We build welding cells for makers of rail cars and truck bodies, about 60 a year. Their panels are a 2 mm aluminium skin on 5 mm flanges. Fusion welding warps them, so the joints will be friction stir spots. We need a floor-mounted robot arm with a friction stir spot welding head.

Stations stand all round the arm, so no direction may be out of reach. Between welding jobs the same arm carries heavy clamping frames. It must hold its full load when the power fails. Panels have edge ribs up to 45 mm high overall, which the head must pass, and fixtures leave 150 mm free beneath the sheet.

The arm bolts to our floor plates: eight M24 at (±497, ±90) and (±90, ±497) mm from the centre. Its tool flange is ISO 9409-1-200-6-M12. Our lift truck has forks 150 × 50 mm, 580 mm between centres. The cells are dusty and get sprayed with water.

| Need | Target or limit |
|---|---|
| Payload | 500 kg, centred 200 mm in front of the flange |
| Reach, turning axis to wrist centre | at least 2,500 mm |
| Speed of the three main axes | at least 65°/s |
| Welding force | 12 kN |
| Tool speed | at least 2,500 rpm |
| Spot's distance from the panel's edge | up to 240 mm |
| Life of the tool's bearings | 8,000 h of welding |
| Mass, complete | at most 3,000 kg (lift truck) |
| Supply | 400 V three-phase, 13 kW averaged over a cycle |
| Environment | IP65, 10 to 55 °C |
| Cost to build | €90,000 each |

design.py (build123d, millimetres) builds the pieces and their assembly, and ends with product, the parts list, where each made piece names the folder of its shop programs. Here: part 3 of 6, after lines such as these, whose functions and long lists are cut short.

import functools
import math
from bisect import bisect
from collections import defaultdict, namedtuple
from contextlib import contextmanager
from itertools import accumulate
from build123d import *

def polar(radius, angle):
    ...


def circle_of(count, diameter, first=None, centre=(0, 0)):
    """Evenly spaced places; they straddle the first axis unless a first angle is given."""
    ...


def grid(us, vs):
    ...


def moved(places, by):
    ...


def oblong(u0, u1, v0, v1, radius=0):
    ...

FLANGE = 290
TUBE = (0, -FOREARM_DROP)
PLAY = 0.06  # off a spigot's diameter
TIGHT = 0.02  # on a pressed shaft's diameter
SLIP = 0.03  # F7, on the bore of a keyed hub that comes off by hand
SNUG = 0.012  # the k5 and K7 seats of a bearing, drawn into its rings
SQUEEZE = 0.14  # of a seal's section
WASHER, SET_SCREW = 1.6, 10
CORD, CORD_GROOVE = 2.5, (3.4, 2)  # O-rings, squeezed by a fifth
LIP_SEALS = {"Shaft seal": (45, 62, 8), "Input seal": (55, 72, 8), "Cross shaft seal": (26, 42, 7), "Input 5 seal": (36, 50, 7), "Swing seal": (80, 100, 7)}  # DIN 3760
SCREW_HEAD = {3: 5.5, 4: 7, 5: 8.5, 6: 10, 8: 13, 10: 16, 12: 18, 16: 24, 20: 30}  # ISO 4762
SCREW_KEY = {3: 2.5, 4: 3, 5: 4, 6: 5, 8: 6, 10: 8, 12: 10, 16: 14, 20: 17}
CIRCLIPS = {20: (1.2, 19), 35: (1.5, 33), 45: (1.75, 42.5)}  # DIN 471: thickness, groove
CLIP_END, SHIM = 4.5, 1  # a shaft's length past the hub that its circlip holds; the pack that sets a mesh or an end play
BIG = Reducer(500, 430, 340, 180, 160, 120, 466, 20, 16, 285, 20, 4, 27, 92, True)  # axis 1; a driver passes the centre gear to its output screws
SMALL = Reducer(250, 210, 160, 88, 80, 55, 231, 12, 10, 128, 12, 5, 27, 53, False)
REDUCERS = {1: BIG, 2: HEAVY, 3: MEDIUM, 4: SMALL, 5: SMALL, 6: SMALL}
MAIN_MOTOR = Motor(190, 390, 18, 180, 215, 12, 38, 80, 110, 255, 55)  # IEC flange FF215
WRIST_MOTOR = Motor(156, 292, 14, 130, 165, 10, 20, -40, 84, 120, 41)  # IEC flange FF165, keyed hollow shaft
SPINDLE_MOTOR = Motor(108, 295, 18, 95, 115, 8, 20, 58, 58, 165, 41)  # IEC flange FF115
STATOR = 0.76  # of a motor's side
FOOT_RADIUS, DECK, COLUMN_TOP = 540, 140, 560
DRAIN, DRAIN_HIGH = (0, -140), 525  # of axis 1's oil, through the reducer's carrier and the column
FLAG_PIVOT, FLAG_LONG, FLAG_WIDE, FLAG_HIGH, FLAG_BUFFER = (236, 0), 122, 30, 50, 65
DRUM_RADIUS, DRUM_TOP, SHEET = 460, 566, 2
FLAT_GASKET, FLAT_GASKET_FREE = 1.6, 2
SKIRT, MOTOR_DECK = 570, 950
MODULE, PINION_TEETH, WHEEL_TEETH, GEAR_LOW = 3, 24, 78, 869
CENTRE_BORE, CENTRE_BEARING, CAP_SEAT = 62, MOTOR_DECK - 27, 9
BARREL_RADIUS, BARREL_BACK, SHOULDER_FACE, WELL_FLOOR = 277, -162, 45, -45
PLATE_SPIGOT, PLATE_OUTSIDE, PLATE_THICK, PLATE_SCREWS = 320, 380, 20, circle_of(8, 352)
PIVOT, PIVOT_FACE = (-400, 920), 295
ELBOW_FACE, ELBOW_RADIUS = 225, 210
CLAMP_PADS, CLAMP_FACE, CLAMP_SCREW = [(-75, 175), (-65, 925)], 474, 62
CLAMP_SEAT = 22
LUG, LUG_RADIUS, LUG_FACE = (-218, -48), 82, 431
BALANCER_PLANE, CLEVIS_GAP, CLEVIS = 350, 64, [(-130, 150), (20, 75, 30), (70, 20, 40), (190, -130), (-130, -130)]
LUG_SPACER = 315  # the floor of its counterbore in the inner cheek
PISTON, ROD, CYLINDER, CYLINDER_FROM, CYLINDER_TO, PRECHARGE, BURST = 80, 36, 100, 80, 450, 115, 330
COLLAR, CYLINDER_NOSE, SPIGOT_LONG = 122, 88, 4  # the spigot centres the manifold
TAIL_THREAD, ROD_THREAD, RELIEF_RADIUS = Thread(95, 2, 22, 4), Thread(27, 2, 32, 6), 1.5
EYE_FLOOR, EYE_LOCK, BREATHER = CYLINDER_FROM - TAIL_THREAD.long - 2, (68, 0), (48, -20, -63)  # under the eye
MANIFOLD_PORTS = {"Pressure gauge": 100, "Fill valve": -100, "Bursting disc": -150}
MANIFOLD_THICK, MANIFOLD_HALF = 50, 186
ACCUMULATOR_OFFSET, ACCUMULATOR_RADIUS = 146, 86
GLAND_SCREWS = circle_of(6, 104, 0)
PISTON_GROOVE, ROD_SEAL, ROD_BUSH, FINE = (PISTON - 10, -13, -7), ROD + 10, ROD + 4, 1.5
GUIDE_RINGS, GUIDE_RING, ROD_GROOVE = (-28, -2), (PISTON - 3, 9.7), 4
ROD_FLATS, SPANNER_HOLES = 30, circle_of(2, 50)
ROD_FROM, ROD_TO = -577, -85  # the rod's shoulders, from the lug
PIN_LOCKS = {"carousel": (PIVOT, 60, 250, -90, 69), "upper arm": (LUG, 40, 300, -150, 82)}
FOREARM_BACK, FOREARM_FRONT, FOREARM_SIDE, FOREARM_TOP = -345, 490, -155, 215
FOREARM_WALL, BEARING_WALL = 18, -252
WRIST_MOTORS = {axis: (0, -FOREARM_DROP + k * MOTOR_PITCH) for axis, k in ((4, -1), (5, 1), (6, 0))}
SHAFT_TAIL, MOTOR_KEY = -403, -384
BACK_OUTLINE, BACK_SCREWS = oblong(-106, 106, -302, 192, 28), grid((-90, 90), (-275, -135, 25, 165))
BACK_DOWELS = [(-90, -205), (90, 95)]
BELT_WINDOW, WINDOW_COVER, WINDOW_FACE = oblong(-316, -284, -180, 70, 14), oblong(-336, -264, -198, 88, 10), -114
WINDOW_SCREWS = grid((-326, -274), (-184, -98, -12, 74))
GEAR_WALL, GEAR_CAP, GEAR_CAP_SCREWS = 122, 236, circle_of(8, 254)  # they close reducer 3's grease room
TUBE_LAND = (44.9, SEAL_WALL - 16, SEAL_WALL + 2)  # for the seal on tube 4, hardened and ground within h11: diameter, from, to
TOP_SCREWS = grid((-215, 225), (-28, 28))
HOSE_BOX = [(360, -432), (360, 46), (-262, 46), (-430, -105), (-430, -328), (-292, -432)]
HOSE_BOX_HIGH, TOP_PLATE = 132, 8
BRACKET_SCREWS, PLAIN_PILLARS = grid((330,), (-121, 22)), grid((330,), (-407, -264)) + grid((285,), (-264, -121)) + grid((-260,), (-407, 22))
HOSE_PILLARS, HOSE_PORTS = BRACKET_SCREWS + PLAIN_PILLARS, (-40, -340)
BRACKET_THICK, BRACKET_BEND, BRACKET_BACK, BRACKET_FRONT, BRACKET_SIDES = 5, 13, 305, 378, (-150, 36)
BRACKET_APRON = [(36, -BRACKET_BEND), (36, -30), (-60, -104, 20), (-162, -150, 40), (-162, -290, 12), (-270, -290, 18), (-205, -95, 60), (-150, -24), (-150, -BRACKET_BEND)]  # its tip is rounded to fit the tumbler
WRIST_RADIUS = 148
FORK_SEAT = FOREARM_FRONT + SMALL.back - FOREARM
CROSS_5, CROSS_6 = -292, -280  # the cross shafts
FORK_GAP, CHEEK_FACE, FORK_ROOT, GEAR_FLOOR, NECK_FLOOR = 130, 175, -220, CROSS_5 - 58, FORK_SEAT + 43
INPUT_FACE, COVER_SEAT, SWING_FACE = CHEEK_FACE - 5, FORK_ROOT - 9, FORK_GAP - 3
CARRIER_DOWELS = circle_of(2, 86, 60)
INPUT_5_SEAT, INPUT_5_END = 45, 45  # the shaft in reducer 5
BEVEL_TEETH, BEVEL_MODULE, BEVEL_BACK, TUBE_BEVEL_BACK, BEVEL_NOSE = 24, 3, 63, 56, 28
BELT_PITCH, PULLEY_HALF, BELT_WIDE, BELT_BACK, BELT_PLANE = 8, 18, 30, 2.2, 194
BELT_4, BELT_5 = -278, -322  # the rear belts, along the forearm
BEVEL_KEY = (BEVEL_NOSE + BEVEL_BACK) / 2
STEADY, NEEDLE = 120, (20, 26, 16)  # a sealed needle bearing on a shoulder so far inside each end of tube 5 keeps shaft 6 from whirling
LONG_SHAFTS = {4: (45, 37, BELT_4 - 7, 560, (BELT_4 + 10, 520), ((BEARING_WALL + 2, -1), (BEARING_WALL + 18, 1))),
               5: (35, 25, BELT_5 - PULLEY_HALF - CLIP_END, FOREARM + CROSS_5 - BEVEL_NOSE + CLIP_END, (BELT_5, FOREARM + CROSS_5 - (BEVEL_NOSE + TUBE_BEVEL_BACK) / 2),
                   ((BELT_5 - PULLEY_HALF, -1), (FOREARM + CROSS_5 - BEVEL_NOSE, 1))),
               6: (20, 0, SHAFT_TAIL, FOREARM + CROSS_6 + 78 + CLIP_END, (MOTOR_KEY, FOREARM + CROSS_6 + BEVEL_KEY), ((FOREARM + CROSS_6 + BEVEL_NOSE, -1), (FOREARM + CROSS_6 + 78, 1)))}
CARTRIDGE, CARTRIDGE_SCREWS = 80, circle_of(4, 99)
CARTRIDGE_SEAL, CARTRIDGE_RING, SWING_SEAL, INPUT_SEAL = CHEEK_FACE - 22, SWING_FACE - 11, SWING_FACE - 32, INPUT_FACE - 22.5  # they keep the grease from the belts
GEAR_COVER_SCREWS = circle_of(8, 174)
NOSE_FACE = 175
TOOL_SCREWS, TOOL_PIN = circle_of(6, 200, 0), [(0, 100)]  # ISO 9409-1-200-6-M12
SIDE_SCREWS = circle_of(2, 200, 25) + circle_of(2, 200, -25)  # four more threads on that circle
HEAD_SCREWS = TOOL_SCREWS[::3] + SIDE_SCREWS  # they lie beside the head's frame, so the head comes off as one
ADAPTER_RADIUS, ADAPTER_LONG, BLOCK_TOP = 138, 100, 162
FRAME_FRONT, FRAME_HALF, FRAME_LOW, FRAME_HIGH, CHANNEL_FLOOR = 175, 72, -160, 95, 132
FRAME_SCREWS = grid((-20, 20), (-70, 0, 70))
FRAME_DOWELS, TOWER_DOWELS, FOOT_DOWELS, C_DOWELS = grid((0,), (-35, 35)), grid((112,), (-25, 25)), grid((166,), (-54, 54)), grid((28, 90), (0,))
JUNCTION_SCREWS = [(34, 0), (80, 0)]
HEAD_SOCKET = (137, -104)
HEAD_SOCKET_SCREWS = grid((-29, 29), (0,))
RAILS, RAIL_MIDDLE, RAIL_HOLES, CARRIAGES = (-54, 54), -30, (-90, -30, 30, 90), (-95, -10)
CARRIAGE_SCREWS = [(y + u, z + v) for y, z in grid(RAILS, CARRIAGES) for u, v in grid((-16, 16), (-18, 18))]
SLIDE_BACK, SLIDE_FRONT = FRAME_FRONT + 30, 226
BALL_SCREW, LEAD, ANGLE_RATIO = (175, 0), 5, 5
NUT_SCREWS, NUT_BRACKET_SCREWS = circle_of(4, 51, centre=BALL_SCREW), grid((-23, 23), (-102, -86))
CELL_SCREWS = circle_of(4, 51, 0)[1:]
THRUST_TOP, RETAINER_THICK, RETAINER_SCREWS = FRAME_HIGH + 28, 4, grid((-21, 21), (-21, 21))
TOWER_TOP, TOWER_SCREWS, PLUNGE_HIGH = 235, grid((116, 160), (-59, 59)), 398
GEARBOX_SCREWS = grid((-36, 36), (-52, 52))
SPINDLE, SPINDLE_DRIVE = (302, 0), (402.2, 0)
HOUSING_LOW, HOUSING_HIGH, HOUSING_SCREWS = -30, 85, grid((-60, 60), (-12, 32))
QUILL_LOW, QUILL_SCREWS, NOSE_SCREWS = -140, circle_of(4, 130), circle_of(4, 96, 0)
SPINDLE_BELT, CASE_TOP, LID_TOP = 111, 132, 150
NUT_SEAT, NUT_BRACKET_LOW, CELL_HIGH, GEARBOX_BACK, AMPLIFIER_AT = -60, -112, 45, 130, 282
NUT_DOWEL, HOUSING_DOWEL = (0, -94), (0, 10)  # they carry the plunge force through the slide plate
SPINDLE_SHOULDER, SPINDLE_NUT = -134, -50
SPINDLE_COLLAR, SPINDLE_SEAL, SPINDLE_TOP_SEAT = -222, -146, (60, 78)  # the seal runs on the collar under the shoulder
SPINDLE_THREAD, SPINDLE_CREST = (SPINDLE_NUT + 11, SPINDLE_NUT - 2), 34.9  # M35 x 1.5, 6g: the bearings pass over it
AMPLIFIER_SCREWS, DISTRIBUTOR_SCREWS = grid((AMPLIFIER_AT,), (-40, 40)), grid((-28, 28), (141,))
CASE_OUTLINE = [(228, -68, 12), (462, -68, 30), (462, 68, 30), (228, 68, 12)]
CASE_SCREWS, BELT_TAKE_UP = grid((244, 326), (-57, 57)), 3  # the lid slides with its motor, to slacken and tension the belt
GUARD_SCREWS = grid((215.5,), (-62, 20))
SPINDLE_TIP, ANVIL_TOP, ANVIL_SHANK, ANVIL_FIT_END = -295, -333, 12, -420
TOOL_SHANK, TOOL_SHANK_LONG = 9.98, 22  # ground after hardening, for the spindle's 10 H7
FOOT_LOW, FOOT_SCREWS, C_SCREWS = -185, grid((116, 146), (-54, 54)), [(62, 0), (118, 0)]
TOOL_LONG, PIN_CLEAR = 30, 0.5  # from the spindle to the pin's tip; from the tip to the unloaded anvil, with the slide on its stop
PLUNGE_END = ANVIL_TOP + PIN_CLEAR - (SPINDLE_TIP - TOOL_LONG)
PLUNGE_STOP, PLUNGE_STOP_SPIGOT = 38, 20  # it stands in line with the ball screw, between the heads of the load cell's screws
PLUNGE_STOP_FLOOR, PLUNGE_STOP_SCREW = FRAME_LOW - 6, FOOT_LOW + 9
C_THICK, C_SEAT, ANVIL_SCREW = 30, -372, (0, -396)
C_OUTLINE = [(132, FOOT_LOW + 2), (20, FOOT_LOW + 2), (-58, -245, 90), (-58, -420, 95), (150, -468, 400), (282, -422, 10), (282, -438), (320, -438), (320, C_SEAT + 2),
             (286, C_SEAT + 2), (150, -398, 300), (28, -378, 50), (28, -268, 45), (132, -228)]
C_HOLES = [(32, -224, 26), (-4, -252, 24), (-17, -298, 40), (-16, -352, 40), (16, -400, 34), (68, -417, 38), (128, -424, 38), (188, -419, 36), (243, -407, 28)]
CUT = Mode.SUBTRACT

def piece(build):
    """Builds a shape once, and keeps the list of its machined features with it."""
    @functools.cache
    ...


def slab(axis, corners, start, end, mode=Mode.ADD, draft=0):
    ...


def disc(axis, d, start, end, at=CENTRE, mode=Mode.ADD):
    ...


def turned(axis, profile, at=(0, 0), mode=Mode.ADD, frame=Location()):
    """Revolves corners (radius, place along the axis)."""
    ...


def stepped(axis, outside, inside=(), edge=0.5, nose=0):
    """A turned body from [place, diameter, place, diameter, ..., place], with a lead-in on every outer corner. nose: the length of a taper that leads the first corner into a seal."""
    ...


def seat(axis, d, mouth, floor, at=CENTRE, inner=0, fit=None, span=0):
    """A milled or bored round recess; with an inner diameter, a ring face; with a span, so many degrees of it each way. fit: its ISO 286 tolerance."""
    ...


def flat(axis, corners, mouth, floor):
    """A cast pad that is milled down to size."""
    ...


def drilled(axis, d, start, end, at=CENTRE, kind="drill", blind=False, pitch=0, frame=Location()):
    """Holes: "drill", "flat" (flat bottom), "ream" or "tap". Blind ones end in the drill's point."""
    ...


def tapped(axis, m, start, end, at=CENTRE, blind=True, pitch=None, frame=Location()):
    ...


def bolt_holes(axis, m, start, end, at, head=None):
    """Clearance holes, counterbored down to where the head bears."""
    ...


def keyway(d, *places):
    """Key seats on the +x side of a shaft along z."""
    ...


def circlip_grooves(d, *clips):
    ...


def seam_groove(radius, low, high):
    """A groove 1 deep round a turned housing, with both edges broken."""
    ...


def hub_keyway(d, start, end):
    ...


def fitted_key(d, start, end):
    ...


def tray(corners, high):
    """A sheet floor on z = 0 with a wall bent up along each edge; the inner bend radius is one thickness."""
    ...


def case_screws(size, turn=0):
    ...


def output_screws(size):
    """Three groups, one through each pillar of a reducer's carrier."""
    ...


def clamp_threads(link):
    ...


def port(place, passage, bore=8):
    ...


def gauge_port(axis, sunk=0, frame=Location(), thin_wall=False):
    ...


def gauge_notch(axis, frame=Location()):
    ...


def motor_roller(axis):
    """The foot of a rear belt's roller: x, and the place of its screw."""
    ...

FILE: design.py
@piece
def make_hose_clamp():
    with BuildPart() as clamp:
        side = [(73, 0, 2), (73, CLAMP_SEAT, 2), (42, CLAMP_SEAT, 10.5), (54, 112, 47)]
        slab("z", side + [(-u, v, r) for u, v, r in side[::-1]], -17, 17)
        seat("z", 70, 17, -17, [(0, 64)])
        bolt_holes("y", 8, CLAMP_SEAT, 0, grid((-CLAMP_SCREW, CLAMP_SCREW), (0,)))
    return clamp.part


# ================================================================ counterbalance
def thread_relief(size, shoulder, side):
    turned("z", oblong(size.d / 2 - 0.75 * size.pitch, size.d, shoulder, shoulder + side * size.relief, RELIEF_RADIUS), mode=CUT)


@piece
def make_cylinder():
    """Tube with a ground bore, which the oil wets at each return; its tail screws into the eye."""
    tail, nose = CYLINDER_FROM - TAIL_THREAD.long, CYLINDER_TO + SPIGOT_LONG
    with BuildPart() as cylinder:
        turned("z", [(d / 2, z) for d, z in (
            (PISTON, tail), (TAIL_THREAD.d - 3, tail), (TAIL_THREAD.d, tail + 1.5), (TAIL_THREAD.d, CYLINDER_FROM), (CYLINDER, CYLINDER_FROM), (CYLINDER, CYLINDER_TO - 34), (COLLAR, CYLINDER_TO - 31),
            (COLLAR, CYLINDER_TO), (CYLINDER_NOSE - PLAY, CYLINDER_TO), (CYLINDER_NOSE - PLAY, nose - 0.4), (CYLINDER_NOSE - 0.8, nose), (PISTON + 2, nose), (PISTON, nose - 4))])
        thread_relief(TAIL_THREAD, CYLINDER_FROM, -1)
        tapped("z", 10, CYLINDER_TO, CYLINDER_TO - 21, GLAND_SCREWS)
    return cylinder.part


@piece
def make_cylinder_eye():
    """The room behind the piston breathes through a filter on its sheltered side."""
    x, y, z = BREATHER
    major, relief = TAIL_THREAD.d / 2, EYE_FLOOR + TAIL_THREAD.relief
    with BuildPart() as eye:
        slab("y", [(-76, -76, 76), (52, -76, 76), (CYLINDER_FROM, -56), (CYLINDER_FROM, 56), (52, 76, 76), (-76, 76, 76)], -53, 53)
        seat("y", 94.96, 53, -23, fit="P7")
        seat("y", 84, -53, -23)
        turned("x", [(0, EYE_FLOOR), (major + 0.25, EYE_FLOOR), (major + 0.25, relief), (major, relief), (major, CYLINDER_FROM), (0, CYLINDER_FROM)], mode=CUT)
        drilled("x", 8, EYE_FLOOR, x - 2, [(y, -38)], blind=True)
        drilled("z", 20, -76, z, [(x, y)], "flat")
        drilled("z", 11, -76, -59, [EYE_LOCK], "flat")
        port(Pos(*BREATHER) * Rot(180, 0, 0), 26)
        tapped("z", 8, -59, 1 - major, [EYE_LOCK], blind=False)
    return eye.part


def pin_features(link, head):
    """The set screw's groove, and a thread for the puller"""
    _, d, y, _, _ = PIN_LOCKS[link]
    turned("z", oblong(d / 2 - 2, d, y - 4.5, y + 4.5), mode=CUT)
    tapped("z", 12, head, head - 20)


@piece
def make_pivot_pin():
    with BuildPart() as pin:
        stepped("z", [PIVOT_FACE - 88, 60 + 2 * TIGHT, BALANCER_PLANE + 23, 70, BALANCER_PLANE + 26, 93, BALANCER_PLANE + 40], edge=1)
        pin_features("carousel", BALANCER_PLANE + 40)
    return pin.part


@piece
def make_pivot_spacer():
    with BuildPart() as spacer:
        stepped("z", [0, 70, BALANCER_PLANE - 23 - PIVOT_FACE], [0, 61, 8, 60.2, BALANCER_PLANE - 23 - PIVOT_FACE])
    return spacer.part


@piece
def make_lug_spacer():
    with BuildPart() as spacer:
        stepped("z", [0, 47.8, BALANCER_PLANE - 19 - LUG_SPACER], [0, 40.2, BALANCER_PLANE - 19 - LUG_SPACER])
    return spacer.part

@piece
def make_manifold():
    """Stands on the cylinder's mouth; its gallery joins the rod side to both accumulators."""
    half, middle = MANIFOLD_HALF, MANIFOLD_THICK / 2
    with BuildPart() as manifold:
        side = [(36, -half, 14), (36, -72, 25), (64, -36, 40), (64, 36, 40), (36, 72, 25), (36, half, 14)]
        slab("z", side + [(-u, -v, r) for u, v, r in side], 0, MANIFOLD_THICK)
        seat("z", CYLINDER_NOSE, 0, SPIGOT_LONG + CORD_GROOVE[1], fit="H7")
        seat("z", ROD + 20, SPIGOT_LONG + CORD_GROOVE[1], 38)
        seat("z", ROD_SEAL, MANIFOLD_THICK, 41, fit="H7")
        drilled("z", ROD + 1, 41, 38, kind="flat")
        bolt_holes("z", 10, MANIFOLD_THICK, 0, GLAND_SCREWS)
        for hand in (-1, 1):
            tapped("y", 20, hand * half, hand * (half - 14), [(0, middle)], blind=False, pitch=FINE)
            drilled("y", 18.5, hand * half, hand * 20, [(0, middle)])
            tapped("z", 24, 0, 16, [(0, hand * ACCUMULATOR_OFFSET)], pitch=FINE)
        tapped("x", 12, -36, -22, grid(MANIFOLD_PORTS.values(), (middle,)), blind=False, pitch=FINE)
        drilled("x", 10.5, -36, -4, grid(MANIFOLD_PORTS.values(), (middle,)))
    return manifold.part


@piece
def make_gland():
    """Backs the rod seal, and holds the guide bush and the wiper."""
    with BuildPart() as gland:
        stepped("z", [-2, ROD_SEAL - PLAY, 0, COLLAR, 12, 60, 34], [-2, ROD + 0.3, 5, ROD_BUSH, 27, ROD_SEAL, 34])
        bolt_holes("z", 10, 12, 0, GLAND_SCREWS)
    return gland.part


@piece
def make_piston():
    """Rides on two guide rings; its counterbore closes over the rod's O-ring."""
    with BuildPart() as piston:
        stepped("z", [-ROD_THREAD.long, PISTON - 0.6, 12], [-ROD_THREAD.long, 0, 0, ROD + PLAY, 12], 1)
        for floor, *ends in (PISTON_GROOVE, *((GUIDE_RING[0], z, z + 10) for z in GUIDE_RINGS)):
            turned("z", oblong(floor / 2, PISTON, *ends), mode=CUT)
        drilled("z", ROD_THREAD.d + 0.5, 0, -3, kind="flat")
        tapped("z", ROD_THREAD.d, -3, -ROD_THREAD.long, blind=False, pitch=ROD_THREAD.pitch)
        drilled("z", 10, -ROD_THREAD.long, 12 - ROD_THREAD.long, SPANNER_HOLES, blind=True)
    return piston.part


@piece
def make_piston_rod():
    with BuildPart() as rod:
        stepped("z", [ROD_FROM - ROD_THREAD.long, ROD_THREAD.d, ROD_FROM, ROD, ROD_TO, ROD_THREAD.d, ROD_TO + ROD_THREAD.long])
        for shoulder, side in ((ROD_FROM, -1), (ROD_TO, 1)):
            thread_relief(ROD_THREAD, shoulder, side)
            flat("x", oblong(-16, 16, ROD_TO - 32, ROD_TO - 8), side * (ROD / 2 + 0.5), side * ROD_FLATS / 2)
        turned("z", oblong(ROD / 2 - CORD_GROOVE[1], ROD, ROD_FROM + ROD_GROOVE, ROD_FROM + ROD_GROOVE + CORD_GROOVE[0]), mode=CUT)
    return rod.part


@piece
def make_rod_eye():
    with BuildPart() as eye:
        slab("y", [(ROD_TO, -24), (-52, -24, 20), (-24, -48, 48), (48, -48, 48), (48, 48, 48), (-24, 48, 48), (-52, 24, 20), (ROD_TO, 24)], -23, 23)
        seat("y", 67.96, 23, -19, fit="P7")
        seat("y", 62, -19, -23)
        drilled("x", ROD_THREAD.d + 0.5, ROD_TO, ROD_TO + 3, kind="flat")
        tapped("x", ROD_THREAD.d, ROD_TO + 3, ROD_TO + ROD_THREAD.long + 3, pitch=ROD_THREAD.pitch)
    return eye.part


@piece
def make_lug_pin():
    with BuildPart() as pin:
        stepped("z", [284, 40 + TIGHT, BALANCER_PLANE + 19, 48 + TIGHT, LUG_FACE - 8, 64, LUG_FACE], edge=1)
        pin_features("upper arm", LUG_FACE)
    return pin.part


# ================================================================ forearm
@piece
def make_back_plate():
    with BuildPart() as plate:
        slab("x", BACK_OUTLINE, -PLATE_THICK, 0)
        for at in WRIST_MOTORS.values():
            seat("x", WRIST_MOTOR.spigot, -PLATE_THICK, 5 - PLATE_THICK, [at], fit="H7")
            seat("x", 60, 5 - PLATE_THICK, 0, [at])
            tapped("x", WRIST_MOTOR.screw, -PLATE_THICK, 0, circle_of(4, WRIST_MOTOR.circle, centre=at), blind=False)
        bolt_holes("x", 10, -PLATE_THICK, 0, BACK_SCREWS)
        tapped("x", 10, -PLATE_THICK, 0, [motor_roller(5)[1]], blind=False)
        drilled("x", 8, 0, -10.5, BACK_DOWELS, "ream", blind=True)
    return plate.part


@piece
def make_window_cover():
    with BuildPart() as cover:
        slab("z", WINDOW_COVER, 0, 3)
        bolt_holes("z", 6, 0, 3, WINDOW_SCREWS)
    return cover.part


@piece
def make_window_gasket():
    with BuildPart() as gasket:
        slab("z", WINDOW_COVER, 0, FLAT_GASKET_FREE)
        slab("z", BELT_WINDOW, 0, FLAT_GASKET_FREE, CUT)
        bolt_holes("z", 6, 0, FLAT_GASKET_FREE, WINDOW_SCREWS)
    return gasket.part


@piece
def make_pulley_shaft():
    with BuildPart() as shaft:
        stepped("z", [SHAFT_TAIL, 20, BELT_4 + PULLEY_HALF, 26, BEARING_WALL + 2, 20, BEARING_WALL + 16 + CLIP_END])
        circlip_grooves(20, (BELT_5 - PULLEY_HALF, -1), (BEARING_WALL + 16, 1))
        keyway(20, MOTOR_KEY, (BELT_4 + BELT_5) / 2)
    return shaft.part


def long_shaft(axis):
    outside, inside, start, end, keys, clips = LONG_SHAFTS[axis]
    with BuildPart() as shaft:
        land = [TUBE_LAND[1], TUBE_LAND[0], TUBE_LAND[2], outside] if axis == 4 else []
        stepped("z", [start, outside, *land, end], [start, inside, end], 0.3)
        circlip_grooves(outside, *clips)
        keyway(outside, *keys)
        for mouth, way in ((start, 1), (end, -1)) if axis == 5 else ():
            entry = mouth + way * (STEADY - NEEDLE[2] - 1)
            drilled("z", NEEDLE[1] + 0.2, mouth, entry, kind="bore")
            drilled("z", NEEDLE[1] - TIGHT, entry, mouth + way * STEADY, kind="bore")  # 26 N6
    return shaft.part


@piece
def make_drive_tube_4():
    return long_shaft(4)


@piece
def make_drive_tube_5():
    return long_shaft(5)


@piece
def make_drive_shaft_6():
    return long_shaft(6)


@piece
def make_top_plate():
    with BuildPart() as plate:
        slab("z", [(366, -438, 6), (366, 54, 6), (-266, 54, 6), (-382, -52, 20), (-606, -52, 6), (-606, -188, 6), (-436, -188, 10), (-436, -331, 6), (-295, -438, 6)], 0, TOP_PLATE)
        bolt_holes("z", 10, 0, TOP_PLATE, TOP_SCREWS + grid((-580,), (-160, -80)))
        bolt_holes("z", 6, 0, TOP_PLATE, HOSE_PILLARS)
    return plate.part


@piece
def make_hose_box():
    """Lies on its roof here."""
    with BuildPart() as box:
        tray([(x, -y) for x, y in HOSE_BOX[::-1]], HOSE_BOX_HIGH)
        bolt_holes("z", 6, 0, SHEET, [(x, -y) for x, y in HOSE_PILLARS])
        drilled("x", 64, HOSE_BOX[0][0] + 5, HOSE_BOX[0][0], [(-y, 62) for y in HOSE_PORTS])
    return box.part


@piece
def make_hose_bracket():
    thick, inner = BRACKET_THICK, BRACKET_FRONT - BRACKET_THICK
    with BuildPart() as bracket:
        slab("y", [(BRACKET_BACK, 0), (BRACKET_FRONT, 0, BRACKET_BEND), (BRACKET_FRONT, -16), (inner, -16), (inner, -thick, BRACKET_BEND - thick), (BRACKET_BACK, -thick)], *BRACKET_SIDES)
        slab("x", BRACKET_APRON, inner, BRACKET_FRONT)
        bolt_holes("z", 6, 0, -thick, BRACKET_SCREWS)
    return bracket.part


# ================================================================ wrist
@piece
def make_wrist_housing():
    thick = SMALL.back - SMALL.front
    with BuildPart() as housing:
        stepped("z", [1, 2 * WRIST_RADIUS, 128], [1, SMALL.flange + 0.1, thick, SMALL.body + 2, thick + 15, 250, 128], 1.5)
        seam_groove(WRIST_RADIUS, 112, 116)
        bolt_holes("z", SMALL.screw, thick, thick + 15, case_screws(SMALL))
        gauge_port(4, 8, on(Pos(), "x", FOREARM_FRONT, TUBE).inverse())
    return housing.part


@piece
def make_gear_cover():
    floor = CROSS_6 + 78 - COVER_SEAT
    with BuildPart() as cover:
        stepped("z", [-4, 160 - PLAY, 0, 190, 10, 70, floor + 10], [-4, 58, floor - 14, 47, floor, 38, floor + 6, 0, floor + 10])
        bolt_holes("z", 6, 10, 0, GEAR_COVER_SCREWS, head=6)
    return cover.part


@piece
def make_bearing_cartridge():
    with BuildPart() as cartridge:
        stepped("z", [64, CARTRIDGE - SLIP, CHEEK_FACE - 14, 116, CHEEK_FACE], [64, 47, 78, 38, CARTRIDGE_SEAL, LIP_SEALS["Cross shaft seal"][1], CHEEK_FACE - 14, 47, CHEEK_FACE], nose=4)
        turned("z", oblong(CARTRIDGE / 2 - CORD_GROOVE[1], CARTRIDGE, CARTRIDGE_RING - CORD_GROOVE[0] / 2, CARTRIDGE_RING + CORD_GROOVE[0] / 2), mode=CUT)
        bolt_holes("z", 8, CHEEK_FACE, CHEEK_FACE - 14, CARTRIDGE_SCREWS, head=CHEEK_FACE - 8)
    return cartridge.part


@piece
def make_bearing_sleeve():
    """Leads the thrust of tube 5's bevel gear from its bearing into reducer 4."""
    long = GEAR_FLOOR - 16.1 - FORK_SEAT
    with BuildPart() as sleeve:
        stepped("z", [0, 64, 3, 54.8, long], [0, 47, long])
    return sleeve.part


@piece
def make_cross_shaft():
    with BuildPart() as shaft:
        stepped("z", [BEVEL_NOSE - CLIP_END, 20, 78, 26, CHEEK_FACE - 14, 20, BELT_PLANE + PULLEY_HALF + CLIP_END])
        circlip_grooves(20, (BEVEL_NOSE, -1), (BELT_PLANE + PULLEY_HALF, 1))
        keyway(20, BEVEL_KEY, BELT_PLANE)
    return shaft.part


@piece
def make_input_shaft_5():
    with BuildPart() as shaft:
        stepped("z", [INPUT_5_END, INPUT_5_SEAT, FORK_GAP - 6, LIP_SEALS["Input 5 seal"][0], INPUT_FACE - 13, 30, BELT_PLANE - PULLEY_HALF, 20, BELT_PLANE + PULLEY_HALF + CLIP_END])
        circlip_grooves(20, (BELT_PLANE + PULLEY_HALF, 1))
        keyway(INPUT_5_SEAT, 80)
        keyway(20, BELT_PLANE)
    return shaft.part


@piece
def make_input_shaft_6():
    with BuildPart() as shaft:
        stepped("z", [BEVEL_NOSE - CLIP_END, 20, BEVEL_BACK, 34, 123, 40, 141, 52, NOSE_FACE + SMALL.back - SMALL.length, 45, 240])
        circlip_grooves(20, (BEVEL_NOSE, -1))
        keyway(20, BEVEL_KEY)
        keyway(45, 205)
    return shaft.part


@piece
def make_flange_ring():
    thick = SMALL.back - SMALL.front
    with BuildPart() as ring:
        turned("z", [(SMALL.body / 2 + 1, thick), (125.1, thick), (125.1, 7), (126, 6), (129, 6), (130, 7), (130, 66), (145, 82), (145, 104), (141, 108), (127, 108), (126, 107),
                     (126, thick + 15), (SMALL.body / 2 + 1, thick + 15)])
        bolt_holes("z", SMALL.screw, thick, thick + 15, case_screws(SMALL))
        gauge_port(6, 1, on(Pos(), "x", NOSE_FACE).inverse())
    return ring.part


@piece
def make_tool_flange():
    """ISO 9409-1-200-6-M12."""
    back = NOSE_FACE + SMALL.back - FLANGE
    with BuildPart() as flange:
        stepped("z", [back - 5, 236, back + 8, 250, 0], [back - 5, SMALL.carrier, back, 0, -8, 125, 0], 1)
        bolt_holes("z", SMALL.out_screw, 0, back, output_screws(SMALL), head=-21)
        tapped("z", 12, 0, -24, TOOL_SCREWS + SIDE_SCREWS)
        drilled("z", 12, back, back + 13, CARRIER_DOWELS[:1], "ream", blind=True)
        drilled("z", 12, 0, -14, TOOL_PIN, "ream", blind=True)
        gauge_notch(6, on(Pos(), "x", FLANGE).inverse())
    return flange.part


# ================================================================ welding head
@piece
def make_adapter():
    with BuildPart() as adapter:
        stepped("z", [-6, 125 - PLAY, 0, 238, 8, 2 * ADAPTER_RADIUS, ADAPTER_LONG], edge=1.5)
        bolt_holes("z", 12, ADAPTER_LONG, 0, HEAD_SCREWS, head=ADAPTER_LONG - 20)
        drilled("z", 12, 0, 14, TOOL_PIN, "ream", blind=True)
        tapped("z", 12, ADAPTER_LONG, ADAPTER_LONG - 26, FRAME_SCREWS)
        drilled("z", 8, ADAPTER_LONG, ADAPTER_LONG - 14, FRAME_DOWELS, "ream", blind=True)
        tapped("y", 6, ADAPTER_RADIUS, ADAPTER_RADIUS - 14, [(y, x) for x, y in JUNCTION_SCREWS])
    return adapter.part


@piece
def make_adapter_block():
    with BuildPart() as block:
        slab("x", oblong(-50, 50, 115, BLOCK_TOP, 4), 12, ADAPTER_LONG - 2)
        disc("x", 2 * ADAPTER_RADIUS, 0, ADAPTER_LONG, mode=CUT)
        bolt_holes("z", 6, BLOCK_TOP, ADAPTER_RADIUS - 1, JUNCTION_SCREWS, head=ADAPTER_RADIUS + 10)
    return block.part


@piece
def make_head_frame():
    with BuildPart() as frame:
        slab("x", oblong(-FRAME_HALF, FRAME_HALF, FRAME_LOW, FRAME_HIGH, 3), ADAPTER_LONG, FRAME_FRONT)
        slab("x", oblong(-36, 36, FRAME_LOW, FRAME_HIGH), CHANNEL_FLOOR, FRAME_FRONT, CUT)
        slab("x", oblong(RAILS[1] + 10, FRAME_HALF, FRAME_LOW + 3, FRAME_HIGH - 3), FRAME_FRONT, FRAME_FRONT + 3)  # the datum rail is pressed against it
        bolt_holes("x", 12, CHANNEL_FLOOR, ADAPTER_LONG, FRAME_SCREWS, head=ADAPTER_LONG + 18)
        for axis, face, floor, at in (("x", ADAPTER_LONG, ADAPTER_LONG + 10.5, FRAME_DOWELS), ("z", FRAME_HIGH, FRAME_HIGH - 14, TOWER_DOWELS), ("z", FRAME_LOW, FRAME_LOW + 14, FOOT_DOWELS)):
            drilled(axis, 8, face, floor, at, "ream", blind=True)
        tapped("x", 5, FRAME_FRONT, FRAME_FRONT - 13, grid(RAILS, [RAIL_MIDDLE + z for z in RAIL_HOLES]))
        tapped("z", 10, FRAME_HIGH, FRAME_HIGH - 23, TOWER_SCREWS)
        tapped("z", 16, FRAME_LOW, FRAME_LOW + 28, FOOT_SCREWS)
        tapped("y", 5, -FRAME_HALF, 12 - FRAME_HALF, moved(HEAD_SOCKET_SCREWS, HEAD_SOCKET))
        clamp_threads("flange")
    return frame.part


@piece
def make_foot_plate():
    with BuildPart() as plate:
        slab("z", [(18, -20, 8), (98, -FRAME_HALF, 8), (222, -FRAME_HALF, 8), (222, FRAME_HALF, 8), (98, FRAME_HALF, 8), (18, 20, 8)], FOOT_LOW, FRAME_LOW)
        bolt_holes("z", 16, FRAME_LOW, FOOT_LOW, C_SCREWS, head=FOOT_LOW + 8)
        bolt_holes("z", 16, FOOT_LOW, FRAME_LOW, FOOT_SCREWS, head=FRAME_LOW - 16)
        drilled("z", 8, FRAME_LOW, FOOT_LOW, FOOT_DOWELS + C_DOWELS, "ream")
        seat("z", PLUNGE_STOP_SPIGOT, FRAME_LOW, PLUNGE_STOP_FLOOR, [BALL_SCREW])
        bolt_holes("z", 8, FOOT_LOW, PLUNGE_STOP_FLOOR, [BALL_SCREW], head=PLUNGE_STOP_SCREW)
    return plate.part


@piece
def make_plunge_stop():
    """The nut bracket lands on it before the pin reaches the anvil. Its shims are chosen with a feeler gauge under the pin"""
    end = PLUNGE_STOP_FLOOR + 1
    with BuildPart() as stop:
        stepped("z", [end, PLUNGE_STOP_SPIGOT - 0.2, FRAME_LOW + SHIM, PLUNGE_STOP, NUT_BRACKET_LOW + PLUNGE_END])
        tapped("z", 8, end, end + 16)
    return stop.part


@piece
def make_c_frame():
    with BuildPart() as frame:
        slab("y", C_OUTLINE, -C_THICK / 2, C_THICK / 2)
        for x, z, d in C_HOLES:
            drilled("y", d, C_THICK / 2, -C_THICK / 2 - 1, [(x, z)], "flat")
        flat("z", oblong(6, 144, -26, 26), FOOT_LOW + 3, FOOT_LOW)
        flat("z", oblong(262, 332, -26, 26), C_SEAT + 3, C_SEAT)
        tapped("z", 16, FOOT_LOW, FOOT_LOW - 26, C_SCREWS)
        drilled("z", 8, FOOT_LOW, FOOT_LOW - 14, C_DOWELS, "ream", blind=True)
        drilled("z", ANVIL_SHANK, C_SEAT, -439, [SPINDLE], "ream")
        tapped("x", 8, 320, SPINDLE[0] + 4, [ANVIL_SCREW], blind=False)
    return frame.part


@piece
def make_anvil():
    with BuildPart() as anvil:
        stepped("z", [-462, 11, ANVIL_FIT_END, ANVIL_SHANK - SLIP, C_SEAT, 17, ANVIL_TOP - 16, 22, ANVIL_TOP])
    return anvil.part


@piece
def make_slide_plate():
    with BuildPart() as plate:
        slab("x", oblong(-79, 79, -135, 46, 6), SLIDE_BACK, SLIDE_FRONT)
        bolt_holes("x", 5, SLIDE_FRONT, SLIDE_BACK, CARRIAGE_SCREWS, head=SLIDE_BACK + 15)
        bolt_holes("x", 8, SLIDE_FRONT, SLIDE_BACK, NUT_BRACKET_SCREWS, head=SLIDE_BACK + 11)
        tapped("x", 10, SLIDE_FRONT, SLIDE_BACK, HOUSING_SCREWS, blind=False)
        drilled("x", 16, SLIDE_FRONT, SLIDE_BACK, [NUT_DOWEL, HOUSING_DOWEL], "ream")
        tapped("y", 5, 79, 67, GUARD_SCREWS)
    return plate.part


@piece
def make_rail_guard():
    with BuildPart() as guard:
        slab("z", oblong(FRAME_FRONT + 6, SLIDE_FRONT, -70, 84, 4), 0, SHEET)
        for low, high in ((-56, -4), (14, 70)):
            slab("z", oblong(192, 202, low, high, 5), 0, SHEET, CUT)
        bolt_holes("z", 5, 0, SHEET, GUARD_SCREWS)
    return guard.part


@piece
def make_nut_bracket():
    with BuildPart() as bracket:
        slab("z", [(141, -31, 12), (SLIDE_BACK, -31), (SLIDE_BACK, 31), (141, 31, 12)], NUT_BRACKET_LOW, NUT_SEAT)
        seat("z", 30, NUT_SEAT, NUT_BRACKET_LOW, [BALL_SCREW])
        bolt_holes("z", 6, NUT_BRACKET_LOW, NUT_SEAT, moved(CELL_SCREWS, BALL_SCREW))
        tapped("x", 8, SLIDE_BACK, SLIDE_BACK - 17, NUT_BRACKET_SCREWS)
        drilled("x", 16, SLIDE_BACK, SLIDE_BACK - 19, [NUT_DOWEL], "ream")
    return bracket.part


@piece
def make_screw_tower():
    """Takes the ball screw's thrust, and carries the angle gearbox."""
    with BuildPart() as tower:
        slab("z", oblong(ADAPTER_LONG + 2, 220, -FRAME_HALF, FRAME_HALF, 8), FRAME_HIGH, FRAME_HIGH + 30)
        side = [(130, 60, 6), (149, 60), (149, 47, 11), (171, 47, 11), (171, 60), (220, 60, 6)]
        slab("z", side + [(x, -y, *r) for x, y, *r in side[::-1]], FRAME_HIGH, TOWER_TOP)
        seat("z", 47, FRAME_HIGH, THRUST_TOP, [BALL_SCREW], fit="K7")
        drilled("z", 8, FRAME_HIGH, FRAME_HIGH + 10.5, TOWER_DOWELS, "ream", blind=True)
        tapped("z", 5, FRAME_HIGH, FRAME_HIGH + 10, moved(RETAINER_SCREWS, BALL_SCREW))
        seat("z", 40, THRUST_TOP, FRAME_HIGH + 42, [BALL_SCREW])
        seat("z", 60, TOWER_TOP, FRAME_HIGH + 42, [BALL_SCREW], fit="H7")
        drilled("y", 40, 60, -61, [(BALL_SCREW[0], 188)], "flat")
        bolt_holes("z", 10, FRAME_HIGH, FRAME_HIGH + 30, TOWER_SCREWS)
        tapped("z", 6, TOWER_TOP, TOWER_TOP - 13, moved(GEARBOX_SCREWS, BALL_SCREW))
    return tower.part


@piece
def make_bearing_retainer():
    """The slide's weight hangs on it."""
    with BuildPart() as retainer:
        slab("z", oblong(-28, 28, -28, 28, 5), 0, RETAINER_THICK)
        disc("z", 41, 0, RETAINER_THICK, mode=CUT)
        bolt_holes("z", 5, 0, RETAINER_THICK, RETAINER_SCREWS)
    return retainer.part


@piece
def make_spindle_housing():
    with BuildPart() as housing:
        slab("z", [(SLIDE_FRONT, -76), (334, -76, 24), (378, -32, 76), (378, 32, 76), (334, 76, 24), (SLIDE_FRONT, 76)], HOUSING_LOW, HOUSING_HIGH)
        seat("z", 90, HOUSING_HIGH, HOUSING_LOW, [SPINDLE], fit="H7")
        drilled("x", 18, 360, SLIDE_FRONT + 62, HOUSING_SCREWS, "flat")
        bolt_holes("x", 10, SLIDE_FRONT, SLIDE_FRONT + 62, HOUSING_SCREWS)
        drilled("x", 16, SLIDE_FRONT, SLIDE_FRONT + 33, [HOUSING_DOWEL], "ream")
        tapped("z", 8, HOUSING_LOW, HOUSING_LOW + 18, moved(QUILL_SCREWS, SPINDLE))
        tapped("z", 8, HOUSING_HIGH, HOUSING_HIGH - 18, CASE_SCREWS)
    return housing.part


@piece
def make_quill():
    with BuildPart() as quill:
        stepped("z", [QUILL_LOW, 150, HOUSING_LOW, 90 - PLAY, 76], [QUILL_LOW, 80, SPINDLE_NUT, 68, -38, 54, 60, 62, 76], 1)
        seam_groove(75, QUILL_LOW + 24, QUILL_LOW + 28)
        bolt_holes("z", 8, QUILL_LOW, HOUSING_LOW, QUILL_SCREWS, head=HOUSING_LOW - 65)
        for angle in range(0, 360, 18):
            drilled("x", 6, 75, 73.5, [(0, QUILL_LOW + 16)], blind=True, frame=Rot(0, 0, angle))
        tapped("z", 6, QUILL_LOW, QUILL_LOW + 13, NOSE_SCREWS)
    return quill.part


@piece
def make_nose():
    with BuildPart() as nose:
        turned("z", [(19, -268), (24, -268), (55, -226), (55, QUILL_LOW), (40 - PLAY / 2, QUILL_LOW), (40 - PLAY / 2, -134.6), (39.5, -134.1),
                     (31.5, -134.1), (31, -135), (31, SPINDLE_SEAL), (28, SPINDLE_SEAL), (28, -226), (19, -262)])
        drilled("z", 22, -256, QUILL_LOW - 50, NOSE_SCREWS, "flat")
        bolt_holes("z", 6, QUILL_LOW, QUILL_LOW - 50, NOSE_SCREWS)
    return nose.part


@piece
def make_spindle():
    with BuildPart() as spindle:
        stepped("z", [SPINDLE_TIP, 28, -270, 34, SPINDLE_COLLAR, 45, SPINDLE_SHOULDER, 35, SPINDLE_THREAD[1], SPINDLE_CREST, SPINDLE_THREAD[0], 33,
                      SPINDLE_TOP_SEAT[0], 30, SPINDLE_TOP_SEAT[1], 26, SPINDLE_BELT - 18, 20, SPINDLE_BELT + 18])
        drilled("z", 10, SPINDLE_TIP, SPINDLE_TIP + 24, kind="ream", blind=True)
        tapped("y", 8, -14, -2.5, [(0, SPINDLE_TIP + 12)], blind=False)
        keyway(20, SPINDLE_BELT)
    return spindle.part


@piece
def make_welding_tool():
    """Shoulder 12, pin 5; the set screw bears on the flat of its shank."""
    with BuildPart() as tool:
        turned("z", [(0, -TOOL_LONG), (2, -TOOL_LONG), (2.5, 3 - TOOL_LONG), (6, 3 - TOOL_LONG), (6, -8), (8, -4), (8, 0),
                     (TOOL_SHANK / 2, 0), (TOOL_SHANK / 2, TOOL_SHANK_LONG - 0.5), (4.5, TOOL_SHANK_LONG), (0, TOOL_SHANK_LONG)])
        flat("y", oblong(-8, 8, 7, 17), -6, -4)
    return tool.part


@piece
def make_belt_case():
    with BuildPart() as case:
        slab("z", CASE_OUTLINE, HOUSING_HIGH, CASE_TOP)
        slab("z", oblong(SPINDLE[0] - 47, SPINDLE_DRIVE[0] + 47, -47, 47, 47), HOUSING_HIGH + 5, CASE_TOP, CUT)
        seat("z", 50, HOUSING_HIGH + 5, HOUSING_HIGH, [SPINDLE])
        bolt_holes("z", 8, CASE_TOP, HOUSING_HIGH, CASE_SCREWS)
    return case.part


@piece
def make_belt_case_lid():
    with BuildPart() as lid:
        slab("z", CASE_OUTLINE, CASE_TOP, LID_TOP)
        seat("z", SPINDLE_MOTOR.spigot, LID_TOP, CASE_TOP, [SPINDLE_DRIVE], fit="H7")
        for at in CASE_SCREWS:
            flat("z", moved(oblong(-4.5 - BELT_TAKE_UP, 4.5 + BELT_TAKE_UP, -4.5, 4.5, 3), at), LID_TOP, CASE_TOP - 1)
        tapped("z", SPINDLE_MOTOR.screw, LID_TOP, CASE_TOP, circle_of(4, SPINDLE_MOTOR.circle, centre=SPINDLE_DRIVE), blind=False)
        tapped("z", 6, LID_TOP, CASE_TOP, AMPLIFIER_SCREWS, blind=False)
        tapped("x", 5, CASE_OUTLINE[1][0], CASE_OUTLINE[1][0] - 9, DISTRIBUTOR_SCREWS)
        clamp_threads("slide")
    return lid.part


# ================================================================ bought units
def crank_places(size):
    return circle_of(3, 2 * size.crank, 30)


def pillars(size, grow):
    inner, outer, spread = 0.33 * size.carrier - grow, 0.485 * size.carrier + grow, 30 + 140 * grow / size.carrier
    return [[(*polar(r, middle + a), 4) for r, a in ((inner, -spread), (outer, -spread), (outer, -10), (outer, 10), (outer, spread), (inner, spread))] for middle in (90, 210, 330)]


def main_bearing_sizes(size):
    """Bore, outside, width, and where the two bearings start."""
    return size.carrier - 8, round((size.carrier + size.body) / 2), round(0.14 * size.length), (-round(0.84 * size.length), -round(0.32 * size.length))


def planet_wide(size):
    return round(0.1 * size.length)


def disc_places(size):
    """Throw and lower face of the two cycloid discs."""
    return [(1.2, -round(0.66 * size.length)), (-1.2, -round(0.5 * size.length))]

@piece
def make_reducer_case(size):
    """The output face is z = 0. Ring pins, lobes and spur teeth are left smooth"""
    _, outside, wide, starts = main_bearing_sizes(size)
    ring, top = outside - 10, -round(0.09 * size.length)
    with BuildPart() as case:
        stepped("z", [-size.length, size.body - PLAY, CORD_GROOVE[1] - size.back, size.body + 2 * CORD_GROOVE[0], -size.back, size.flange, -size.front, size.body, top],
                [-size.length, ring, starts[0], outside, starts[0] + wide, ring, starts[1], outside, starts[1] + wide, ring, top])
        bolt_holes("z", size.screw, -size.front, -size.back, case_screws(size))
    return case.part


@piece
def make_reducer_carrier(size):
    bore, _, wide, starts = main_bearing_sizes(size)
    back, low, high = planet_wide(size) + 1 - size.length, starts[0] + wide + 2, starts[1] - 2
    with BuildPart() as carrier:
        for z0, start, z1 in ((back, starts[0], low), (high, starts[1], 0)):
            stepped("z", [z0, size.carrier - PLAY, start - 0.03, bore - 0.06, start + wide + 0.03, size.carrier - PLAY, z1])
        for corners in pillars(size, 0):
            slab("z", corners, low, high)
        disc("z", 2 * size.sun + 0.06, back, -3 if size.through else 0, mode=CUT)
        disc("z", round(0.1 * size.carrier), back, -8, crank_places(size), CUT)
        if size.through:
            bolt_holes("z", size.out_screw, back, 0, output_screws(size))
        else:
            tapped("z", size.out_screw, 0, -25, output_screws(size), blind=False)
            disc("z", 12, -16, 0, CARRIER_DOWELS, CUT)
        if size == BIG:
            disc("z", 8, high, 0, [DRAIN], CUT)
            turned("z", [(0, -CAP_SEAT), (CENTRE_BORE / 2, -CAP_SEAT), (CENTRE_BORE / 2, -1), (CENTRE_BORE / 2 + 0.5, 0), (0, 0)], mode=CUT)  # an anvil reaches the input shaft through it
    return carrier.part


@piece
def make_reducer_disc(size):
    thick = round(0.15 * size.length) - 1
    with BuildPart() as wheel:
        stepped("z", [0, main_bearing_sizes(size)[1] - 14, thick], [0, 2 * size.sun + 8, thick])
        for corners in pillars(size, 2.5):
            slab("z", corners, 0, thick, CUT)
        disc("z", round(0.14 * size.carrier), 0, thick, crank_places(size), CUT)
    return wheel.part


@piece
def make_reducer_crank(size):
    with BuildPart() as crank:
        disc("z", round(0.1 * size.carrier), -size.length, -8)
        disc("z", 2 * (size.crank - size.sun) - 0.6, -size.length, planet_wide(size) - size.length)
        for throw, z in disc_places(size):
            disc("z", round(0.14 * size.carrier), z, z + round(0.15 * size.length) - 1, [(throw, 0)])
    return crank.part


@piece
def make_ring(bore, outside, wide):
    with BuildPart() as ring:
        stepped("z", [0, outside, wide], [0, bore, wide], 0.3)
    return ring.part


@piece
def make_o_ring(bore):
    with BuildPart() as ring:
        Torus((bore + CORD) / 2, CORD / 2)
    return ring.part


@piece
def make_lock_nut(bore, outside, wide):
    """DIN 981; its nose bears on a bearing's inner ring."""
    with BuildPart() as nut:
        stepped("z", [0, bore + 8, 1.5, outside, wide], [0, bore, wide], 0.3)
        with PolarLocations(outside / 2, 4):
            Box(4, 5, 2 * wide, mode=CUT)
    return nut.part


def make_reducer_main_bearing(size):
    return make_ring(*main_bearing_sizes(size)[:3])


def make_reducer_seal(size):
    return make_shaft_seal(size.carrier, main_bearing_sizes(size)[1] - 10, round(0.06 * size.length))


def make_shaft_seal(shaft, bore, wide):
    return make_ring(round(shaft - SQUEEZE * (bore - shaft), 1), bore, wide)


def make_lip_seal(shaft, bore, wide):
    return make_ring(shaft - 1, bore + 0.2, wide)


def make_piston_seal():
    return make_ring(PISTON_GROOVE[0], PISTON + SQUEEZE * (PISTON - PISTON_GROOVE[0]), 5)


@piece
def make_guide_ring():
    with BuildPart() as ring:
        stepped("z", [0, PISTON - PLAY, GUIDE_RING[1]], [0, *GUIDE_RING], 0.3)
        slab("z", oblong(0, PISTON, -1.5, 1.5), 0, GUIDE_RING[1], CUT)
    return ring.part


def sun_gear(size):
    """With the collar that locates it between the carrier's plates."""
    _, _, wide, starts = main_bearing_sizes(size)
    return 2 * size.sun, starts[0] + wide + 2.1, 2 * size.sun + 5, starts[1] - 2.1, 2 * size.sun


@piece
def make_reducer_input(axis):
    with BuildPart() as gear:
        if axis == 1:
            shoulder = COLUMN_TOP - GEAR_LOW - 2
            stepped("z", [COLUMN_TOP - MOTOR_DECK + 11, 30, COLUMN_TOP - MOTOR_DECK + 27, MAIN_MOTOR.shaft + TIGHT, shoulder, *sun_gear(BIG), -CAP_SEAT - 2])
            fitted_key(MAIN_MOTOR.shaft, shoulder - 38, shoulder - 2)
        elif axis in (2, 3):
            size = REDUCERS[axis]
            start = (WELL_FLOOR - SHOULDER_FACE if axis == 2 else FOREARM_SIDE - ELBOW_FACE) - size.back - PLATE_THICK + 10
            land = GEAR_WALL - ELBOW_FACE - size.back
            steps = [54, start + 3, 55, start + 24] if axis == 2 else [54, start + 85, 36, land - 16, 55, land + 8]  # the seal runs on the 55
            stepped("z", [start, *steps, 2 * size.sun, -3.4], [start, MAIN_MOTOR.shaft + SLIP, start + 70.4, 0, -3.4])
            hub_keyway(MAIN_MOTOR.shaft, start, start + 70.4)
        else:
            stepped("z", [-SMALL.length, *sun_gear(SMALL), -2], [-SMALL.length, 45 + SLIP, -2])
            hub_keyway(45, -SMALL.length, -2)
    return gear.part


def motor_sockets(size):
    """Mouths of the power and resolver sockets: on the +x side, facing the flange."""
    return [(size.side / 2 + (26 if size.side == MAIN_MOTOR.side else 17), hand * min(size.side / 6, 24), 78 - size.length) for hand in (-1, 1)]


def motor_plugs(size):
    """Thread of the power and the resolver plug, and how far each goes in."""
    return [(40, 16) if size.side == MAIN_MOTOR.side else (23, 12), (23, 12)]


@piece
def make_motor_housing(size):
    half, flute, back = size.side / 2, size.circle / 8 ** 0.5 - size.screw, 22 - size.length
    corner = [(half, flute, 3), (flute, flute, size.screw), (flute, half, 3)]
    with BuildPart() as housing:
        slab("z", oblong(-half, half, -half, half, 10), -size.lug, 0)
        slab("z", [(u * c - v * s, u * s + v * c, r) for c, s in ((1, 0), (0, 1), (-1, 0), (0, -1)) for u, v, r in corner], back, -size.lug)
        chamfer(housing.edges().group_by(Axis.Z)[0], 2)
        with BuildSketch(Plane.XY.offset(back + size.brake + 14)) as seam:  # of the brake's cover
            Rectangle(size.side + 2, size.side + 2)
            Rectangle(size.side - 2, size.side - 2, mode=CUT)
        extrude(seam.sketch, 1.5, mode=CUT)
        stepped("z", [-size.length - 6, 30, -size.length, round(0.62 * size.side), 0, size.spigot - PLAY, 4], edge=1)
        mouths = motor_sockets(size)
        out, apart, mouth = mouths[1]
        edge = motor_plugs(size)[0][0] // 2 + 5
        slab("z", oblong(half - 4, out + edge, -apart - edge, apart + 16, 5), back + 2, mouth - 14)
        for at, (d, deep) in zip(mouths, motor_plugs(size)):
            turned("z", [(0, mouth - 15), (d / 2 + 1, mouth - 15), (d / 2 + 1, mouth), (0, mouth)], at)
            turned("z", oblong(d / 2 - 2.5, d / 2 - 0.5, mouth - deep, mouth), at, CUT)
        if size == SPINDLE_MOTOR:  # capped port for sealing air
            turned("y", [(0, -half + 2), (22, -half + 2), (22, -half - 14), (17, -half - 14), (17, -half - 38, 5), (0, -half - 38)], (0, back + 30))
        turned("z", [(0, 4), (size.shaft / 2 + 6.03, 4), (size.shaft / 2 + 6.03, -16), (STATOR * size.side / 2, -16), (STATOR * size.side / 2, back + 10), (8.03, back + 10),
                     (8.03, back), (21, back), (21, back - 17), (0, back - 17)], mode=CUT)
        bolt_holes("z", size.screw, 0, -size.lug, circle_of(4, size.circle))
    return housing.part


@piece
def make_motor_rotor(size):
    core = [7 - size.length, 16, 32.1 - size.length, 26, -24 - size.stack, size.rotor, -24, size.shaft + 20, -16.1, size.shaft + 12, 4]
    with BuildPart() as rotor:
        if size.reach > 0:
            stepped("z", [*core, size.shaft, size.reach])
            fitted_key(size.shaft, 14, size.reach - 4)
        else:
            stepped("z", core, [core[0], 0, size.reach, size.shaft + SLIP, 4])
            hub_keyway(size.shaft, size.reach, 4)
        if size.side == MAIN_MOTOR.side:
            tapped("z", 12, size.reach, size.reach - 28)  # DIN 332
    return rotor.part


def make_motor_stator(size):
    return make_ring(size.rotor + 1.6, STATOR * size.side, size.stack)


def make_motor_brake(size):
    return make_ring(27, STATOR * size.side, size.brake)


def make_motor_resolver(size):
    return make_ring(17, 42, 14)


@piece
def make_screw(m, length):
    """ISO 4762."""
    with BuildPart() as screw:
        stepped("z", [-length, m, 0, SCREW_HEAD[m], m], edge=0.1 * m)
        slab("z", circle_of(6, SCREW_KEY[m] / math.cos(math.pi / 6)), 0.45 * m, m, CUT)
    return screw.part


@piece
def make_button_screw(m, length):
    """ISO 7380."""
    with BuildPart() as screw:
        turned("z", [(0, -length), (m / 2, -length), (m / 2, 0), (0.875 * m, 0), (0.875 * m, 0.08 * m), (0.68 * m, 0.42 * m, 0.6 * m), (0.38 * m, 0.55 * m), (0, 0.55 * m)])
        slab("z", circle_of(6, 0.66 * m / math.cos(math.pi / 6)), 0.22 * m, m, CUT)
    return screw.part


@piece
def make_hexagon(across_flats, high, stud=0, stud_long=0, bore=0):
    """Nuts, pillars, plugs and valves."""
    with BuildPart() as part:
        slab("z", circle_of(6, across_flats / math.cos(math.pi / 6)), 0, high)
        if stud:
            disc("z", stud, -stud_long, 0)
        if bore and high > 40 and not stud:
            tapped("z", bore, 0, 16)
        if bore:
            tapped("z", bore, high, max(high - 16, 3.5 if stud else 0), blind=high > 10)
    return part.part


@piece
def make_standoff():
    with BuildPart() as standoff:
        stepped("z", [0, 7.1, 12], [0, 4, 12], 0.2)
    return standoff.part


@piece
def make_key(size):
    with BuildPart() as key:
        with BuildSketch(Plane.YZ):
            SlotOverall(size.long, size.wide, rotation=90)
        extrude(amount=size.high)
    return key.part


@piece
def make_circlip(d):
    """DIN 471."""
    thick, floor = CIRCLIPS[d]
    with BuildPart() as clip:
        disc("z", floor + 2 + d / 8, 0, thick, [(0.5, 0)])
        slab("z", oblong(-d / 2 - 4, 0, -5, 5, 1.5), 0, thick)
        disc("z", floor, 0, thick, mode=CUT)
        slab("z", oblong(-d, 0, -1, 1), 0, thick, CUT)
        disc("z", 2, 0, thick, grid((-d / 2 - 1.8,), (-3, 3)), CUT)
    return clip.part


@piece
def make_zeroing_cartridge(pin):
    """Its spring holds the pin clear until the gauge is screwed on."""
    with BuildPart() as cartridge:
        slab("z", circle_of(6, 16 / math.cos(math.pi / 6)), 0, 8)
        turned("z", [(0, -pin), (2, 2 - pin), (2, -9), (6, -9), (6, 8), (7, 8), (7, 18), (0, 18)])
    return cartridge.part


@piece
def make_shoulder_screw():
    """ISO 7379."""
    with BuildPart() as screw:
        stepped("z", [-27, 20, 0, 25 - PLAY, FLAG_HIGH, 36, FLAG_HIGH + 16])
        slab("z", circle_of(6, 12 / math.cos(math.pi / 6)), FLAG_HIGH + 8, FLAG_HIGH + 16, CUT)
    return screw.part


@piece
def make_set_screw(m):
    """ISO 4026."""
    with BuildPart() as screw:
        stepped("z", [-SET_SCREW, m, 0])
        slab("z", circle_of(6, m / 2 / math.cos(math.pi / 6)), -4, 0, CUT)
    return screw.part


@piece
def make_diamond_pin(d, long, shank, puller=0):
    """Relieved along x, toward the round dowel."""
    with BuildPart() as pin:
        stepped("z", [0, d + TIGHT, shank, d - SNUG, long], edge=0.3)
        for side in (-d, d):
            slab("z", [(side / 12, -0.6 * d), (side / 3, 0), (side / 12, 0.6 * d), (side, 0.6 * d), (side, -0.6 * d)], shank, long, CUT)
        if puller:
            tapped("z", puller, 0, 12)
    return pin.part


@piece
def make_pull_dowel():
    """ISO 8735."""
    with BuildPart() as pin:
        stepped("z", [0, 12 + SNUG, 50])
        tapped("z", 6, 0, 12)
    return pin.part


@piece
def make_stop_buffer(d, high, stud):
    with BuildPart() as buffer:
        stepped("z", [-2 * stud, stud, 0, d, high], edge=1)
    return buffer.part


def pulley_radius(teeth):
    return teeth * BELT_PITCH / (2 * math.pi) - 0.686  # HTD 8M


@piece
def make_pulley(teeth, bore, hub=0, recess=0, set_screw=False):
    """The belt runs on z = 0. The one flange and the hub lie toward -z, a bearing's recess toward +z."""
    rim, half = 2 * pulley_radius(teeth), PULLEY_HALF
    with BuildPart() as pulley:
        stepped("z", [*([-half - hub, bore + 14] if hub else []), -half, rim + 7, -16, rim, half], [-half - hub, bore + SLIP, *([half - 11, recess - 8, half - 10, recess] if recess else []), half])
        disc("z", 5, -16, half, circle_of(teeth, rim - 2), CUT)
        hub_keyway(bore, -half - hub, half)
        if set_screw:
            tapped("y", 6, rim / 2, bore / 2 - 1, blind=False)
    return pulley.part
